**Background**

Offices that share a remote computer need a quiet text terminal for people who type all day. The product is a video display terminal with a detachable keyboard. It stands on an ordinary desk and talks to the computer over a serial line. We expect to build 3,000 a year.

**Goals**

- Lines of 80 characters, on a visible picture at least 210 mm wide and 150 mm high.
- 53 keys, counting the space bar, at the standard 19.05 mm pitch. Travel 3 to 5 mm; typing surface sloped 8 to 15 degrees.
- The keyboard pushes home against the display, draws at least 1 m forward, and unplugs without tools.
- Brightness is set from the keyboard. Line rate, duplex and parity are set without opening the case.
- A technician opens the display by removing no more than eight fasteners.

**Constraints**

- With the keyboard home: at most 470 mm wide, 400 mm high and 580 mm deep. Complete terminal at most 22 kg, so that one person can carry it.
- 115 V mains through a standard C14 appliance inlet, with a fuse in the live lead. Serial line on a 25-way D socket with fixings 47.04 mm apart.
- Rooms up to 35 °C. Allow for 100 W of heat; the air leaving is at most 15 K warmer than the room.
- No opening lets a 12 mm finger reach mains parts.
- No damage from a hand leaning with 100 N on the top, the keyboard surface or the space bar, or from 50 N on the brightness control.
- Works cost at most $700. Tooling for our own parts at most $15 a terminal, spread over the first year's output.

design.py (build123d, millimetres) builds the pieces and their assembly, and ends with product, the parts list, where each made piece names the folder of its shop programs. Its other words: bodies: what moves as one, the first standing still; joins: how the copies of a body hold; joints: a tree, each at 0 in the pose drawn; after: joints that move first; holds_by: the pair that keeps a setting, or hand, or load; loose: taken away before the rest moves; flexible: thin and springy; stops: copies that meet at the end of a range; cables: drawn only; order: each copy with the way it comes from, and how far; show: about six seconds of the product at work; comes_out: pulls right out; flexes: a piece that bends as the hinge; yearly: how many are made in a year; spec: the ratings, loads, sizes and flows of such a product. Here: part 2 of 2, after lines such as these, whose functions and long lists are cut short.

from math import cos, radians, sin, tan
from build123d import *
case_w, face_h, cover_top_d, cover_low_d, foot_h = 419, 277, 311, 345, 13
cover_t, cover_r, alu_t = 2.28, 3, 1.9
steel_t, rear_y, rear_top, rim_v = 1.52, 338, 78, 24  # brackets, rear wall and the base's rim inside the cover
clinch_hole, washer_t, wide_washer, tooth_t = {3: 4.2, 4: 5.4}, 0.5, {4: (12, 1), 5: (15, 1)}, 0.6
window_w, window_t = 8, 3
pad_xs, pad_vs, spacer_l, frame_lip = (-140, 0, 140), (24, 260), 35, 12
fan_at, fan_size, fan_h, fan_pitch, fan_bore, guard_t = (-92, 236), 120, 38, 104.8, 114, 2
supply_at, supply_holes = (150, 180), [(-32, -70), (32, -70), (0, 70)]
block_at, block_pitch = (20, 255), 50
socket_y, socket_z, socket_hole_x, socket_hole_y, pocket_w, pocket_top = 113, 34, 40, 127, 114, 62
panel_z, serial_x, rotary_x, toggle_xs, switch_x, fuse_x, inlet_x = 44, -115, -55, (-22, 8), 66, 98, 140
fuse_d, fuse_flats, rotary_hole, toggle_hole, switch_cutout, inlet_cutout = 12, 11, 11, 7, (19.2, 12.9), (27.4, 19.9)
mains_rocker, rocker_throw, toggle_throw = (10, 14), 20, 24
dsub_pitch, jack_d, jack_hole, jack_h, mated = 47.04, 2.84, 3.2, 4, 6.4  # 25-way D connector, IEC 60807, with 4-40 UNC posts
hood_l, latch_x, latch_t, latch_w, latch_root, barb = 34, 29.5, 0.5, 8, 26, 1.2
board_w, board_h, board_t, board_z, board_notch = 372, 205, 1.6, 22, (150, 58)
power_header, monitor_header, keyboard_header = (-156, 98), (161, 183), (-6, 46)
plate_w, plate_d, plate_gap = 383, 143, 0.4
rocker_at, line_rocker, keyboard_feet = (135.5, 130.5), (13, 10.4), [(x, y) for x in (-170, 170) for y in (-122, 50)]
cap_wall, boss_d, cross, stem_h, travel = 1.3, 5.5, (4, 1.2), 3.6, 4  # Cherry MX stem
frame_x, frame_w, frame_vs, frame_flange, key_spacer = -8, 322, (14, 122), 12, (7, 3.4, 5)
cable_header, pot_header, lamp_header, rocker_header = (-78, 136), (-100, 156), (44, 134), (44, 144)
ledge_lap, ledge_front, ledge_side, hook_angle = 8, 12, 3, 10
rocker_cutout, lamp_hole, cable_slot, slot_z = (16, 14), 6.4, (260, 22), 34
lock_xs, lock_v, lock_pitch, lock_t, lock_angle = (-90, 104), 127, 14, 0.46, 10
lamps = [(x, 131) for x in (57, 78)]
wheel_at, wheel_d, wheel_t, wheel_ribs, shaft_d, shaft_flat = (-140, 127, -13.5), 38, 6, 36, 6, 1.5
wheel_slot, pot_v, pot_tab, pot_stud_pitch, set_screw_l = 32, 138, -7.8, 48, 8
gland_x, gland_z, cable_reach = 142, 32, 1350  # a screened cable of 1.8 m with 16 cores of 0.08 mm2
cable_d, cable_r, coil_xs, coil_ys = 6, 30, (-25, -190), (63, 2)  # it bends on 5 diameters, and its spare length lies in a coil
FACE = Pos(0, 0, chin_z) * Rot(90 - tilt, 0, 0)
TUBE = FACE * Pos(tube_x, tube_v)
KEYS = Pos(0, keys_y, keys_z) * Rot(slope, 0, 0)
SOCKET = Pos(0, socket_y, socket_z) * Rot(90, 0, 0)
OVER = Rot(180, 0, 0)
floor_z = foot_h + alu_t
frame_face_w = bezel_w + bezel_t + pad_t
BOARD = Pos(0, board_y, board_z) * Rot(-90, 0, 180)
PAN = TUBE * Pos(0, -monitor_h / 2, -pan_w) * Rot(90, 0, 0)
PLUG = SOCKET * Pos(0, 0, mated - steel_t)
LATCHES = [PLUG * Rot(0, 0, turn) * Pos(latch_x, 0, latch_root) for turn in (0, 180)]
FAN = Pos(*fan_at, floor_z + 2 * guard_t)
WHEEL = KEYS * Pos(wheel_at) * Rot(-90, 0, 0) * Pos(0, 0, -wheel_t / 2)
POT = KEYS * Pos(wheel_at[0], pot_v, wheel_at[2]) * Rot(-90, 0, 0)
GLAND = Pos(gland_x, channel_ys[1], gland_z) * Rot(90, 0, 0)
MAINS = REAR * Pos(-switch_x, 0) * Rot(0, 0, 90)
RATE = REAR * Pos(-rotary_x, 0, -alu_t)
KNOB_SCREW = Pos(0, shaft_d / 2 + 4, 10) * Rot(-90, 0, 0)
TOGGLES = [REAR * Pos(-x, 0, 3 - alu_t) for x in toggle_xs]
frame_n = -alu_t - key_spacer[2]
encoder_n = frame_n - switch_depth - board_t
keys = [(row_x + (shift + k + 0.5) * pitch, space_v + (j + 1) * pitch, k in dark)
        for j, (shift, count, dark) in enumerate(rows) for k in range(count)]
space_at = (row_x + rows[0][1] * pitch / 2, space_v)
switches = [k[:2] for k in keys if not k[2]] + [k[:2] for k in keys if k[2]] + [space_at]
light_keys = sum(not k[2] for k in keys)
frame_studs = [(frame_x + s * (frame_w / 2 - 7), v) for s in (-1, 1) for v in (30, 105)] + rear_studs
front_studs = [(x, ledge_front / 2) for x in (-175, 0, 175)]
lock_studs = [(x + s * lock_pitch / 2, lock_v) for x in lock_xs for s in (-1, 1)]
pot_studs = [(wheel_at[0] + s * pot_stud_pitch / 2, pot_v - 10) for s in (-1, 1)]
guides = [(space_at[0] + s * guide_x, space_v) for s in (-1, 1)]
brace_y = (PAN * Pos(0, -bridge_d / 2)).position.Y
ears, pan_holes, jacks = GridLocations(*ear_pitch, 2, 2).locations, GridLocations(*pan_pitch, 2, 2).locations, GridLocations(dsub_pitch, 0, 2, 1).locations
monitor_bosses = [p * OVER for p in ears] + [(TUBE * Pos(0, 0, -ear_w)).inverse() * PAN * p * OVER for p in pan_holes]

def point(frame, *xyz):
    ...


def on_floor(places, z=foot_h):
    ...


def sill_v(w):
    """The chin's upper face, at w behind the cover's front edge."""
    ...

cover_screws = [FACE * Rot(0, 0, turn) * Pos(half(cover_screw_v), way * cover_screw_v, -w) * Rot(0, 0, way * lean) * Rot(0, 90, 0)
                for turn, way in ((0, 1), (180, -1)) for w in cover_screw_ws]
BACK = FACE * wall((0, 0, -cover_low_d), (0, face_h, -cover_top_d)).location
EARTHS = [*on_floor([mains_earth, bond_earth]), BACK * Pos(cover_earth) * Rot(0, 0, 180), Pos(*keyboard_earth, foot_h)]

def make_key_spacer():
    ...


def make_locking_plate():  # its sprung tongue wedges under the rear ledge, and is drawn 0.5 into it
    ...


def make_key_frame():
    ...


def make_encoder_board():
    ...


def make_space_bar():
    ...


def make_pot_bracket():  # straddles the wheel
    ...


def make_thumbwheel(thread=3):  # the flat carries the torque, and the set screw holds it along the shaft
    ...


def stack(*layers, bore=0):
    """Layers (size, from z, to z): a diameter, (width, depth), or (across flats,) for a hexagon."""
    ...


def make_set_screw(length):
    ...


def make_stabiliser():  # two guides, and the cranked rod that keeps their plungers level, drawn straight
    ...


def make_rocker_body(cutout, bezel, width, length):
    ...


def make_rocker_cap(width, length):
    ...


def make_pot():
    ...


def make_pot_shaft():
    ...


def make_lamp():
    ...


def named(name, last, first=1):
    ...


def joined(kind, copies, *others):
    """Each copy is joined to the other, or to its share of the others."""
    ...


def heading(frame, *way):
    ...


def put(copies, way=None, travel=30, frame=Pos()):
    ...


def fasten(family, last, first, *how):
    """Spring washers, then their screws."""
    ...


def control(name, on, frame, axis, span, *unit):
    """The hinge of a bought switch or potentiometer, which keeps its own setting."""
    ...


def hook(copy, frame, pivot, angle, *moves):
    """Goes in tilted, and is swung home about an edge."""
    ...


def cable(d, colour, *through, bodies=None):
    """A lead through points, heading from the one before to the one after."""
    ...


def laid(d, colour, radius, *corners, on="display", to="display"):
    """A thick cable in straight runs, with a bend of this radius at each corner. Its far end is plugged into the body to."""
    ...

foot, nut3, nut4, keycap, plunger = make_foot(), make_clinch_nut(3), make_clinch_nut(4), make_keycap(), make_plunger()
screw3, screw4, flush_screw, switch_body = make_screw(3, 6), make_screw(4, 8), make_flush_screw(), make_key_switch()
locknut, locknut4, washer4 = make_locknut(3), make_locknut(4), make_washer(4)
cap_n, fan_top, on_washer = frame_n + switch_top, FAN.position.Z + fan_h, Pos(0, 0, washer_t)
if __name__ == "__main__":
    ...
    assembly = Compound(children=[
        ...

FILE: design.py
        *[KEYS * Pos(x, v) * OVER * stack((3, 0, 14)) for x, v in frame_studs],  # Long stud
        *[KEYS * Pos(x, v) * OVER * stack((3, 0, 10)) for x, v in front_studs + lock_studs + pot_studs],  # Stud
        *[KEYS * Pos(x, v, frame_n) * make_key_spacer() for x, v in frame_studs],  # Key spacer
        *[KEYS * Pos(x, lock_v, -alu_t) * make_locking_plate() for x in lock_xs],  # Locking plate

        *[KEYS * Pos(x, v, n) * OVER * locknut for studs, n in ((frame_studs, frame_n - steel_t), (lock_studs, -alu_t - lock_t), (pot_studs, -alu_t - steel_t), (front_studs, -2 * alu_t)) for x, v in studs],  # Locknut
        KEYS * Pos(frame_x, 0, frame_n) * make_key_frame(),  # Key frame-1
        KEYS * Pos(0, 0, encoder_n) * make_encoder_board(),  # Encoder board-1
        *[KEYS * Pos(x, v, frame_n) * switch_body for x, v in switches],  # Key switch
        *[KEYS * Pos(x, v, frame_n) * plunger for x, v in switches],  # Key plunger
        KEYS * Pos(*space_at, frame_n) * make_stabiliser(),  # Stabiliser-1
        *[KEYS * Pos(x, v, frame_n) * plunger for x, v in guides],  # Stabiliser plunger
        *[KEYS * Pos(x, v, cap_n) * keycap for x, v in switches[:light_keys]],  # Keycap
        *[KEYS * Pos(x, v, cap_n) * keycap for x, v in switches[light_keys:-1]],  # Function keycap
        KEYS * Pos(*space_at, cap_n) * make_space_bar(),  # Space bar-1
        KEYS * Pos(rocker_at) * make_rocker_body(rocker_cutout, (19, 18), *line_rocker),  # Rocker switch-1
        KEYS * Pos(*rocker_at, -1) * make_rocker_cap(*line_rocker),  # Rocker cap-1
        *[KEYS * Pos(x, v) * make_lamp() for x, v in lamps],  # Lamp
        KEYS * make_pot_bracket(),  # Pot bracket-1
        POT * make_pot(),  # Potentiometer-1
        POT * make_pot_shaft(),  # Pot shaft-1
        POT * Pos(0, 0, -steel_t) * OVER * stack(((10,), 0, 2), bore=7),  # Pot nut-1
        WHEEL * make_thumbwheel(),  # Thumbwheel-1
        WHEEL * Pos(0, shaft_d / 2 - shaft_flat + set_screw_l, wheel_t / 2) * Rot(-90, 0, 0) * make_set_screw(set_screw_l),  # Set screw-1
    ])

GREY, BLACK, ALU, STEEL = "#bdbdb9 paint", "#101010 paint", "aluminium 5052-H32", "steel DC01"
MONITOR, KEY, FAN_UNIT = "12 in CRT monitor 12 V 15 W with frame, TTL inputs", "key switch Cherry MX, plate mounting, 4 mm travel, 0.6 N", "fan 120 x 38 with closed corners, 115 V 14 W"
D_PLUG, SPRING = "D plug, 25 ways, with hood and a pair of spring latches", "stainless spring steel 301"
X, Y, Z, _X, _Y, _Z = (1, 0, 0), (0, 1, 0), (0, 0, 1), (-1, 0, 0), (0, -1, 0), (0, 0, -1)
caps = named("Keycap", light_keys) + named("Function keycap", len(keys) - light_keys) + ["Space bar-1"]
key_names = [f"key {k + 1}" for k in range(len(keys))] + ["space"]
plungers, key_switches = named("Key plunger", len(switches)), named("Key switch", len(switches))
monitor = ["Monitor frame-1", "Picture tube-1", "Yoke-1", "Deflection board-1"]
panel_parts = ["Serial socket-1", "Rate switch-1", *named("Toggle switch", 2)]
latches, latch_names, squeeze = named("Spring latch", 2), ("right latch", "left latch"), 3
key_way = heading(KEYS, *_Z)
spare_cable = [(coil_xs[(k + 1) // 2 % 2], coil_ys[k // 2 % 2], floor_z + cable_d * (k + 2) / 4) for k in range(11)]  # each turn lies on the last


def rear(x, deep, up=0):
    return (x, rear_y - deep, panel_z + up)


def block(x, y, z=11):
    return (block_at[0] + x, block_at[1] + y, floor_z + z)


def supply(x, y, z):
    return (supply_at[0] + x, supply_at[1] + y, floor_z + z)


def lug(k):
    return point(EARTHS[k], 0, 16, alu_t + tooth_t + 1.5)


def encoder(x, v, up=0):
    return point(KEYS, x, v, encoder_n + board_t + up)


def lead(colour, start, header, dx, dv):
    """A wire from a part on the key plate to its pad on the encoder board."""
    x, v = header[0] + dx, header[1] + dv
    return cable(1.2, colour, start, encoder(x, v, -board_t - 5), encoder(x, v, -board_t), bodies=3 * ["keyboard"])


def made(folder, material, finish):
    return {"folder": folder, "material": material, "finish": finish}


def bought(name, finish, material, grams, *threads):
    return {"bought": name, "finish": finish, "material": material, "grams": grams} | ({"threads": [
        {"male": male, "d": d, "pitch": {jack_d: 0.635, 3: 0.5, 4: 0.7, 5: 0.8, 6: 0.75, 7: 0.75, 10: 0.75, 12: 1}[d], "from": list(a), "to": list(b)} for male, d, a, b in threads]} if threads else {})


def tapped(d, places, z0, z1):
    return [(False, d, point(place, 0, 0, z0), point(place, 0, 0, z1)) for place in places]


product = {
    "name": "Video display terminal with detachable keyboard",
    "yearly": 3000,
    "pieces": {
        **{name: made(name.lower().replace(" ", "_"), ALU, GREY) for name in ("Base", "Cover", "Back", "Housing wall", "Housing top", "Keyboard floor", "Ledge")},
        **{name: made(name.lower().replace(" ", "_"), STEEL, "zinc steel") for name in (
            "Monitor bracket", "Left bracket", "Right bracket", "Socket bracket", "Duct", "Key frame", "Pot bracket", "Cable channel")},
        "Bezel frame": made("bezel_frame", STEEL, BLACK),
        "Key plate": made("key_plate", ALU, BLACK),
        "Window": made("window", "acrylic", "#0a0a0a clear"),
        "Locking plate": made("locking_plate", SPRING, "stainless steel") | {"flexible": True},
        "Bezel": made("bezel", "ABS", "#101010 plastic"),
        "Key spacer": made("key_spacer", "aluminium 6061-T6", "aluminium"),
        "Keycap": made("keycap", "ABS", "#d2d2ce plastic"),
        "Function keycap": made("keycap", "ABS", "#555555 plastic"),
        "Space bar": made("space_bar", "ABS", "#d2d2ce plastic"),
        "Thumbwheel": made("thumbwheel", "ABS", "#101010 plastic"),
        "Logic board": made("logic_board", "FR4", "green"),
        "Encoder board": made("encoder_board", "FR4", "green"),
        "Picture tube": bought(MONITOR, "#363938 plastic", "glass", 2900),
        "Monitor frame": bought(MONITOR, "zinc steel", STEEL, 800, *tapped(4, monitor_bosses, 0, 5)),
        "Yoke": bought(MONITOR, "copper", "copper", 300),
        "Deflection board": bought(MONITOR, "green plastic", "FR4", 350),
        "Power supply": bought("power supply 115 V 100 W, +5 V +12 V -12 V", "aluminium", ALU, 4200, *tapped(5, on_floor(supply_holes, 0), 0, 6)),
        "Fan": bought(FAN_UNIT, "black paint", "aluminium A380", 380),
        "Fan rotor": bought(FAN_UNIT, "black plastic", "PBT-GF30", 150),
        "Finger guard": bought("finger guard for a 120 fan", "zinc steel", STEEL, 40),
        "Filter": bought("filter screen for a 120 fan", "aluminium", ALU, 20),
        "Mains inlet": bought("snap-in appliance inlet IEC C14", "black plastic", "PA6 V0", 10),
        "Fuse holder": bought("panel fuse holder with two flats and a 3 A slow fuse", "black plastic", "bakelite", 12, (True, fuse_d, (0, 0, 0), (0, 0, -12))),
        "Mains switch": bought("snap-in rocker switch 250 V 6 A", "black plastic", "PA6 V0", 4),
        "Mains rocker": bought("snap-in rocker switch 250 V 6 A", "black plastic", "PA6 V0", 1),
        "Terminal block": bought("covered terminal block, 4 ways, 250 V", "black plastic", "bakelite", 30),
        "Earth lug": bought("ring terminal M4", "tin", "copper", 1),
        "Earth washer": bought("toothed lock washer DIN 6797 M4", "zinc steel", "spring steel", 0.2),
        "Serial socket": bought("D socket, 25 ways, board mounting, high profile 12.7", "zinc steel", STEEL, 14, *tapped(jack_d, jacks, 0, -4)),
        "Keyboard socket": bought("D socket, 25 ways, for wires", "zinc steel", STEEL, 12, *tapped(jack_d, jacks, 0, -4)),
        "Plug": bought(D_PLUG, "grey plastic", "ABS", 25),

        "Spring latch": bought(D_PLUG, "stainless steel", SPRING, 1.5) | {"flexible": True},
        "Jack post": bought("jack post 4-40 with locking patch", "nickel", "brass C360", 1, (True, jack_d, (0, 0, 0), (0, 0, -5)), (False, jack_d, (0, 0, jack_h), (0, 0, 0.5))),
        "Socket screw": bought("pan head screw 4-40 x 3/16 with locking patch", "zinc steel", "cold-heading steel C10C", 0.5, (True, jack_d, (0, 0, 0), (0, 0, -4.8))),
        "Rate switch": bought("coded rotary switch, 8 positions", "black plastic", "PA6", 8, (True, 10, (0, 0, 0), (0, 0, 6))),
        "Rate shaft": bought("coded rotary switch, 8 positions", "nickel", "brass C360", 4),
        "Rate knob": bought("knob 15 for a 6 shaft, with set screw", "black paint", "aluminium 6061-T6", 5, *tapped(3, [KNOB_SCREW], -4, 0.3)),
        "Switch nut": bought("panel nut M10 x 0.75", "nickel", "brass C360", 2, (False, 10, (0, 0, 0), (0, 0, 2.5))),
        "Toggle switch": bought("toggle switch, board mounting", "nickel", "brass C260", 3, (True, 6, (0, 0, -3), (0, 0, 2))),
        "Toggle nut": bought("panel nut M6 x 0.75", "nickel", "brass C360", 0.5, (False, 6, (0, 0, 0), (0, 0, 2))),
        "Toggle lever": bought("toggle switch, board mounting", "nickel", "brass C360", 0.7),
        "Long spacer": bought("hexagon spacer M4 x 35, male and female", "zinc steel", "free-cutting steel 11SMnPb30", 11,
                              (True, 4, (0, 0, 0), (0, 0, -5)), (False, 4, (0, 0, spacer_l), (0, 0, spacer_l - 9))),
        "Bezel flat washer": bought("wide washer ISO 7093 M4", "zinc steel", STEEL, 0.8),
        "Supply flat washer": bought("wide washer ISO 7093 M5", "zinc steel", STEEL, 1.2),
        "Tape": bought("double-sided foam tape 6.35 x 1, off the roll", "black foam", "foam", 2),
        "Pad": bought("pair of self-adhesive interlocking pads 25 x 12", "black plastic", "PA6", 1),  # each pair, which pulls apart, is drawn as one block
        "Foot": bought("rubber foot 18 x 13 with M4 stud", "black rubber", "rubber", 4, (True, 4, (0, 0, 0), (0, 0, 6))),
        "Grommet": bought("grommet strip for 2 mm sheet", "black rubber", "rubber", 8),
        "Key switch": bought(KEY, "black plastic", "PA6", 2),
        "Key plunger": bought(KEY, "white plastic", "acetal (POM)", 0.7),
        "Stabiliser": bought("space bar stabiliser", "black plastic", "PA6", 6),
        "Stabiliser plunger": bought("space bar stabiliser", "white plastic", "acetal (POM)", 0.7),
        "Rocker switch": bought("snap-in rocker switch, line or local", "#9a9a98 plastic", "PA6", 4),
        "Rocker cap": bought("snap-in rocker switch, line or local", "#9a9a98 plastic", "ABS", 1),
        "Lamp": bought("snap-in panel LED, red", "#501010 plastic", "PC", 1),
        "Potentiometer": bought("potentiometer 16 mm 100k", "zinc steel", STEEL, 6, (True, 7, (0, 0, 0), (0, 0, -5.5))),
        "Pot shaft": bought("potentiometer 16 mm 100k", "aluminium", "aluminium 6061-T6", 2),
        "Pot nut": bought("panel nut M7 x 0.75", "nickel", "brass C360", 1, (False, 7, (0, 0, 0), (0, 0, 2))),
        "Cover screw": {"bought": "ISO10642 M3x6", "finish": GREY},
        "Long stud": {"bought": "STUD M3x14", "finish": BLACK},
        "Stud": {"bought": "STUD M3x10", "finish": BLACK},
        **{name: {"bought": size} for name, size in {
            "Cover nut": "CLINCH M3", "Foot nut": "CLINCH M4", "Bracket nut": "CLINCH M4", "Standoff": "STANDOFF M3x8", "Earth stud": "STUD M4x10",
            "Bezel screw": "ISO7045 M4x10", "Monitor screw": "ISO7045 M4x8", "Floor screw": "ISO7045 M4x8", "Board screw": "ISO7045 M3x6",
            "Supply screw": "ISO7045 M5x10", "Fan screw": "ISO4762 M4x55", "Block screw": "ISO7045 M3x14", "Set screw": "ISO4026 M3x8", "Knob screw": "ISO4026 M3x4",
            "Bezel washer": "DIN137 M4", "Monitor washer": "DIN137 M4", "Floor washer": "DIN137 M4", "Board washer": "DIN137 M3", "Supply washer": "DIN137 M5",
            "Locknut": "ISO10511 M3", "Block nut": "ISO10511 M3", "Fan nut": "ISO10511 M4", "Earth nut": "ISO10511 M4",
            "Fuse holder nut": "ISO4035 M12x1", "Gland": "GLAND M12", "Gland nut": "ISO4035 M12x1.5"}.items()}},
    "bodies": {
        "display": ["Base-1"],
        "rotor": ["Fan rotor-1"],
        "plug": ["Plug-1"], **{name: [copy] for name, copy in zip(latch_names, latches)},
        "keyboard": ["Housing wall-1", "Housing top-1", "Keyboard floor-1", "Ledge-1", "Cable channel-1", "Grommet-1", "Key plate-1", "Key frame-1", "Encoder board-1",
                     "Stabiliser-1", "Rocker switch-1", "Pot bracket-1", "Potentiometer-1", "Pot nut-1", *key_switches, *named("Foot", 8, 5),
                     *named("Foot nut", 8, 5), *named("Floor screw", 17, 15), *named("Bracket nut", 17, 15), *named("Long stud", 6), *named("Stud", 9),
                     *named("Key spacer", 6), *named("Locking plate", 2), *named("Locknut", 15), *named("Lamp", 2),
                     *named("Floor washer", 17, 15), "Gland-1", "Gland nut-1", "Earth stud-4", "Earth washer-4", "Earth lug-4", "Earth nut-4"],
        **{name: [cap, plunger] for name, cap, plunger in zip(key_names, caps, plungers)},
        "space": [caps[-1], plungers[-1], *named("Stabiliser plunger", 2)],
        "brightness": ["Thumbwheel-1", "Pot shaft-1", "Set screw-1"], "line": ["Rocker cap-1"],
        "mains": ["Mains rocker-1"], "rate": ["Rate shaft-1", "Rate knob-1", "Knob screw-1"], "duplex": ["Toggle lever-1"], "parity": ["Toggle lever-2"]},
    "joins": [
        # The base's own corner seams are TIG welded too, and have no join
        ["Back-1", "Cover-1", "weld"], *joined("weld", ["Housing top-1", "Keyboard floor-1"], "Housing wall-1"), *joined("weld", ["Ledge-1", "Keyboard floor-1"], "Housing top-1"),
        # Pressed nuts, studs and standoffs are self-clinching. They go in before the paint, which is masked off threads and earth seats
        *joined("press", [*named("Cover nut", 6), *named("Foot nut", 4), *named("Earth stud", 2)], "Base-1"), ["Earth stud-3", "Back-1", "press"],
        *joined("press", [*named("Foot nut", 8, 5), "Earth stud-4"], "Keyboard floor-1"),
        *joined("press", named("Bracket nut", 8), "Monitor bracket-1"),
        *joined("press", named("Bracket nut", 14, 9), "Left bracket-1", "Right bracket-1", "Socket bracket-1"),
        *joined("press", named("Bracket nut", 17, 15), "Cable channel-1"),
        *joined("press", named("Standoff", 4), "Left bracket-1", "Right bracket-1"),
        *joined("press", named("Long stud", 6) + named("Stud", 9), "Key plate-1"),
        *joined("press", caps, *plungers), *joined("press", named("Stabiliser plunger", 2), "Space bar-1"),
        *joined("glue", ["Window-1", "Bezel-1"], "Tape-1"), *joined("glue", named("Pad", 6), "Bezel-1"), *joined("glue", named("Pad", 6), "Bezel frame-1"),
        *joined("snap", ["Mains inlet-1", "Mains switch-1"], "Base-1"), ["Grommet-1", "Housing top-1", "snap"],
        *joined("snap", [*key_switches, "Stabiliser-1"], "Key frame-1"), *joined("snap", ["Rocker switch-1", *named("Lamp", 2)], "Key plate-1"),
        *joined("solder", key_switches, "Encoder board-1"), *joined("solder", panel_parts, "Logic board-1")],
    "joints": [
        # The keyboard stands free on the desk, anywhere within its cable's reach
        {"name": "keyboard", "type": "slide", "on": "display", "moves": "keyboard", "at": [0, 0, 0], "axis": list(_Y), "range": [0, cable_reach], "loose": True},
        {"name": "plug", "type": "slide", "on": "display", "moves": "plug", "at": list(PLUG.position), "axis": list(_Y), "range": [0, 50], "comes_out": True,
         "after": {"keyboard": 120} | {name: squeeze for name in latch_names}, "holds_by": [latches[0], "Socket bracket-1"]},
        *[{"name": name, "type": "hinge", "on": "plug", "moves": name, "at": list(place.position), "axis": heading(place, *Y), "range": [0, squeeze], "flexes": copy}
          for name, copy, place in zip(latch_names, latches, LATCHES)],
        # A key's return spring is inside its switch
        *[{"name": name, "type": "slide", "on": "keyboard", "moves": name, "at": list(point(KEYS, x, v, frame_n)), "axis": key_way, "range": [0, travel]}
          for name, (x, v) in zip(key_names, switches)],
        control("brightness", "keyboard", POT, Z, [-150, 150], "Potentiometer-1", "Pot shaft-1"),
        control("line", "keyboard", KEYS * Pos(*rocker_at, -1), X, [0, rocker_throw], "Rocker switch-1", "Rocker cap-1"),
        control("mains", "display", MAINS * Pos(0, 0, -1), X, [0, rocker_throw], "Mains switch-1", "Mains rocker-1"),
        control("rate", "display", RATE, Z, [0, 315], "Rate switch-1", "Rate shaft-1"),
        *[control(name, "display", TOGGLES[k], X, [0, toggle_throw], f"Toggle switch-{k + 1}", f"Toggle lever-{k + 1}") for k, name in enumerate(("duplex", "parity"))],
        {"name": "fan", "type": "hinge", "on": "display", "moves": "rotor", "at": list(FAN.position), "axis": list(Z)}],
    "stops": [{"joint": name, "at": travel, "between": [plunger, switch]}
              for name, plunger, switch in [*zip(key_names, plungers, key_switches), *[("space", guide, "Stabiliser-1") for guide in named("Stabiliser plunger", 2)]]],
    "cables": [
        # Seen from outside with the earth pin up, a C14 inlet's live pin is on the left (IEC 60320). It feeds the fuse holder's end contact, the one furthest from the cap
        cable(2.4, "brown", rear(inlet_x + 7, 26, -2), rear(inlet_x, 50), rear(fuse_x + 12, 54), rear(fuse_x, 40)),
        cable(2.4, "brown", rear(fuse_x - 6, 28), rear(switch_x + 12, 28), rear(switch_x + 3, 14)),
        cable(2.4, "brown", rear(switch_x - 3, 14), rear(switch_x - 12, 45), block(15, 25, 14), block(15, 11)),
        cable(2.4, "blue", rear(inlet_x - 7, 26, -2), rear(inlet_x - 20, 42, 6), rear(switch_x, 60, 8), block(-5, 25, 18), block(-5, 11)),
        cable(2.4, "green", rear(inlet_x, 26, 2), rear(inlet_x - 8, 36, -10), lug(0)),
        cable(2.4, "green", lug(1), block(-15, -19, 6), block(-15, -11)),
        cable(2.4, "green", block(-15, 0, 16), block(-10, -8, 70), (85, 225, 215), (85, 255, 110), (80, 290, 245), (75, 330, 250), lug(2)),  # slack lets the cover lift off
        *[cable(2.4, colour, block(x, 0, 16), block(x + 15, 8, 55), supply(dx - 50, 104, 60), supply(dx, 96, 60), supply(dx, 83, 60))
          for colour, x, dx in (("brown", 15, 14), ("blue", -5, 20), ("green", -15, 26))],
        *[cable(2, colour, block(x, 0, 16), block(x - 8, -10, 26), block(x - 22, -24 - dy, 20), (fan_at[0] + fan_size / 2 - 0.5, fan_at[1] - dy / 2, floor_z + 14))
          for colour, x, dy in (("brown", 15, 8), ("blue", -5, 0), ("green", -15, -8))],
        # Each harness of many cores is drawn as one cable, without the housings that plug onto the boards
        cable(6, "black", supply(20, 83, 85), supply(14, 102, 92), point(BOARD, *power_header, -24), point(BOARD, *power_header, 0)),
        cable(6, "black", point(BOARD, *monitor_header, 0), point(BOARD, *monitor_header, -30), point(TUBE, -30, 92, -225), point(TUBE, 40, 100, -200), point(TUBE, 40, 106, -173)),
        cable(6, "grey", point(SOCKET, 0, 0, -11.5), point(SOCKET, 18, -2, -24), (46, brace_y, 30), (30, 190, 45), (-15, 235, 70), point(BOARD, *keyboard_header, -30), point(BOARD, *keyboard_header, 0)),
        laid(cable_d, "grey", cable_r, encoder(*cable_header, -board_t), encoder(*cable_header, -45), point(GLAND, 0, 0, 62), (gland_x, coil_ys[0], gland_z),
             *spare_cable, (0, coil_ys[1], socket_z), point(PLUG, 0, 0, hood_l + 6), on="keyboard", to="plug"),
        cable(1.2, "green", lug(3), (-125, -20, 30), encoder(cable_header[0] - 9, cable_header[1], -board_t), bodies=3 * ["keyboard"]),  # the cable's screen
        *[lead("yellow", point(POT, 11.5, 3 * k, 6), pot_header, 0, -3 * k) for k in (-1, 0, 1)],
        *[lead("white", point(KEYS, rocker_at[0] - 8, rocker_at[1] - 3 * s, -12), rocker_header, 1.5 * s, 0) for s in (-1, 1)],
        *[lead(colour, point(KEYS, x + s, v, -13), lamp_header, dx, 1.5 * s) for (x, v), dx in zip(lamps, (-1.5, 1.5)) for colour, s in (("red", -1), ("black", 1))]],
    "order": [
        put("Base-1"), put(named("Foot nut", 4), Z), put(named("Cover nut", 3), _X, 10), put(named("Cover nut", 6, 4), X, 10), put(named("Earth stud", 2), _Z),
        put(named("Foot", 4), _Z), put(named("Earth washer", 2), Z), put(named("Earth lug", 2), Z), put(named("Earth nut", 2), Z),
        put(["Mains inlet-1", "Fuse holder-1", "Mains switch-1", "Mains rocker-1"], Y, 50), put("Fuse holder nut-1", _Y, 50),
        put("Terminal block-1", Z), put(named("Block screw", 2), _Z), put(named("Block nut", 2), Z),
        put("Filter-1", Z), put("Finger guard-1", Z), put(["Fan-1", "Fan rotor-1"], Z, 100), put(named("Fan screw", 4), _Z, 60),
        put(named("Fan nut", 4, 3), Z), put("Duct-1", Z, 60), put(named("Fan nut", 2), Z),
        {"group": "socket", "steps": [put("Socket bracket-1"), put(named("Bracket nut", 14, 13), Z), put("Keyboard socket-1", Y), put(named("Socket screw", 2), _Y)]},
        put("@socket", Z, 100), *fasten("Floor", 14, 13, _Z),
        *[{"group": side, "steps": [put(f"{side} bracket-1"), put(named("Bracket nut", 10 + k, 9 + k), Z), put(named("Standoff", 2 + k, 1 + k), _Y, 10)]}
          for side, k in (("Left", 0), ("Right", 2))],
        {"group": "logic", "steps": [put("Logic board-1"), put([*panel_parts, "Rate shaft-1", *named("Toggle lever", 2)], Y), put(["@Left", "@Right"], _Y), *fasten("Board", 4, 1, Y)]},
        {"put": ["@logic"], "path": [[0, 0, 0.2], [0, -14, 0], [0, 0, 230]]}, put([*named("Jack post", 2), *named("Toggle nut", 2), "Switch nut-1"], Y), put("Rate knob-1", Y), put("Knob screw-1", Z, 10, RATE * KNOB_SCREW),
        *fasten("Floor", 12, 9, _Z),
        put("Power supply-1", Z, 250), put(named("Supply flat washer", 3), _Z), *fasten("Supply", 3, 1, _Z),
        {"group": "bridge", "steps": [put("Monitor bracket-1"), put(named("Bracket nut", 8), Z)]},
        {"group": "monitor", "steps": [put(monitor), put("@bridge", _Z), *fasten("Monitor", 4, 1, Z, 12, PAN)]},
        put("@monitor", Z, 250), *fasten("Floor", 8, 1, _Z),
        put(named("Long spacer", 4), Z, 40, FACE), put(named("Bezel flat washer", 8, 5), Z, 30, FACE),
        hook("Bezel frame-1", FACE, (0, sill_v(frame_face_w), -frame_face_w), 12, (0, 14, 2), (0, 0, 60)),
        put(named("Bezel flat washer", 4), Z, 30, FACE), *fasten("Bezel", 4, 1, Z, 50, FACE), put(named("Pad", 6), Z, 30, FACE),
        {"group": "front", "steps": [put("Bezel-1"), put("Tape-1", Z, 30, FACE), put("Window-1", Z, 30, FACE)]},
        hook("@front", FACE, (0, sill_v(window_w), -window_w), 15, (0, 14, 3), (0, 0, 60)),
        {"group": "back", "steps": [put("Back-1"), put("Earth stud-3", _Z, 20, BACK)]},
        {"group": "cover", "steps": [put("Cover-1"), put("@back", Y), put("Earth washer-3", Z, 20, BACK), put("Earth lug-3", Z, 20, BACK), put("Earth nut-3", Z, 20, BACK)]},
        put("@cover", Y, 300, FACE), put(named("Cover screw", 3), Z, 10, cover_screws[0]), put(named("Cover screw", 6, 4), Z, 10, cover_screws[3]),
        put(["Plug-1", *latches], _Y, 70),  # the plug is on the keyboard's cable, and goes in just before the keyboard is pushed home
        {"group": "module", "steps": [
            put("Key frame-1"), put(key_switches + plungers, Z, 20, KEYS), put(["Stabiliser-1", *named("Stabiliser plunger", 2)], Z, 20, KEYS),
            put("Encoder board-1", _Z, 20, KEYS), put(caps, Z, 20, KEYS)]},
        {"group": "dimmer", "steps": [put("Pot bracket-1"), put(["Potentiometer-1", "Pot shaft-1"], Y, 20, KEYS), put("Pot nut-1", _Y, 20, KEYS),
                                      put("Thumbwheel-1", _Y, 20, KEYS), put("Set screw-1", _Z, 20, KEYS)]},
        {"group": "plate", "steps": [
            put("Key plate-1"), put(named("Long stud", 6) + named("Stud", 9), Z, 20, KEYS), put(["Rocker switch-1", "Rocker cap-1"], Z, 20, KEYS), put(named("Lamp", 2), Z, 20, KEYS),
            put(named("Key spacer", 6), _Z, 20, KEYS), put(named("Locking plate", 2), _Z, 20, KEYS), put("@dimmer", _Z, 20, KEYS),
            put(named("Locknut", 12, 7), _Z, 20, KEYS), put("@module", _Z, 30, KEYS), put(named("Locknut", 6), _Z, 20, KEYS)]},
        {"group": "floor", "steps": [put("Keyboard floor-1"), put(named("Foot nut", 8, 5), Z), put("Earth stud-4", _Z)]},
        {"group": "channel", "steps": [put("Cable channel-1"), put(named("Bracket nut", 17, 15), Z), put("Gland-1", _Y), put("Gland nut-1", Y)]},
        {"group": "keyboard", "steps": [
            put("Housing top-1"), put("Ledge-1", _Z, 100, KEYS), put("Housing wall-1", _Z, 100, KEYS), put("@floor", _Z), put(named("Foot", 8, 5), _Z), put("Grommet-1", Y, 10),
            put("Earth washer-4", Z, 80), put("Earth lug-4", Z, 80), put("Earth nut-4", Z, 80),
            {"put": ["@channel"], "path": [[0, 0, 3], [0, -100, 0], [0, 0, 80]]}, *fasten("Floor", 17, 15, _Z),
            hook("@plate", KEYS, (0, plate_d, 0), -hook_angle, (0, -30, 0), (0, 0, 50)),
            put(named("Locknut", 15, 13), _Z, 60, KEYS)]},
        put("@keyboard", _Y, 100)],
    "show": [{"move": {"mains": rocker_throw}, "seconds": 0.3}, {"light": True, "seconds": 0.3}, {"move": {"line": rocker_throw, "fan": 360}, "seconds": 0.5}, {"move": {"brightness": 120, "fan": 1080}, "seconds": 1},
             *[{"move": {name: depth}, "seconds": 0.2} for name in ("key 19", "key 30", "key 22", "space", "key 36", "key 39") for depth in (travel, 0)],
             {"move": {"keyboard": 120}, "seconds": 1.2}],
    "spec": {"volts": 115, "watts": 100, "size": [case_w, 525, 357],
             "loads": [{"joint": "space", "newtons": 100},
                       *[{"on": copy, "newtons": newtons, "way": list(_Z)} for copy, newtons in (("Cover-1", 100), ("Key plate-1", 100), ("Thumbwheel-1", 50))]],
             "work": [{"drive": "space", "by": "finger", "out": "space", "travel": travel}]},
}
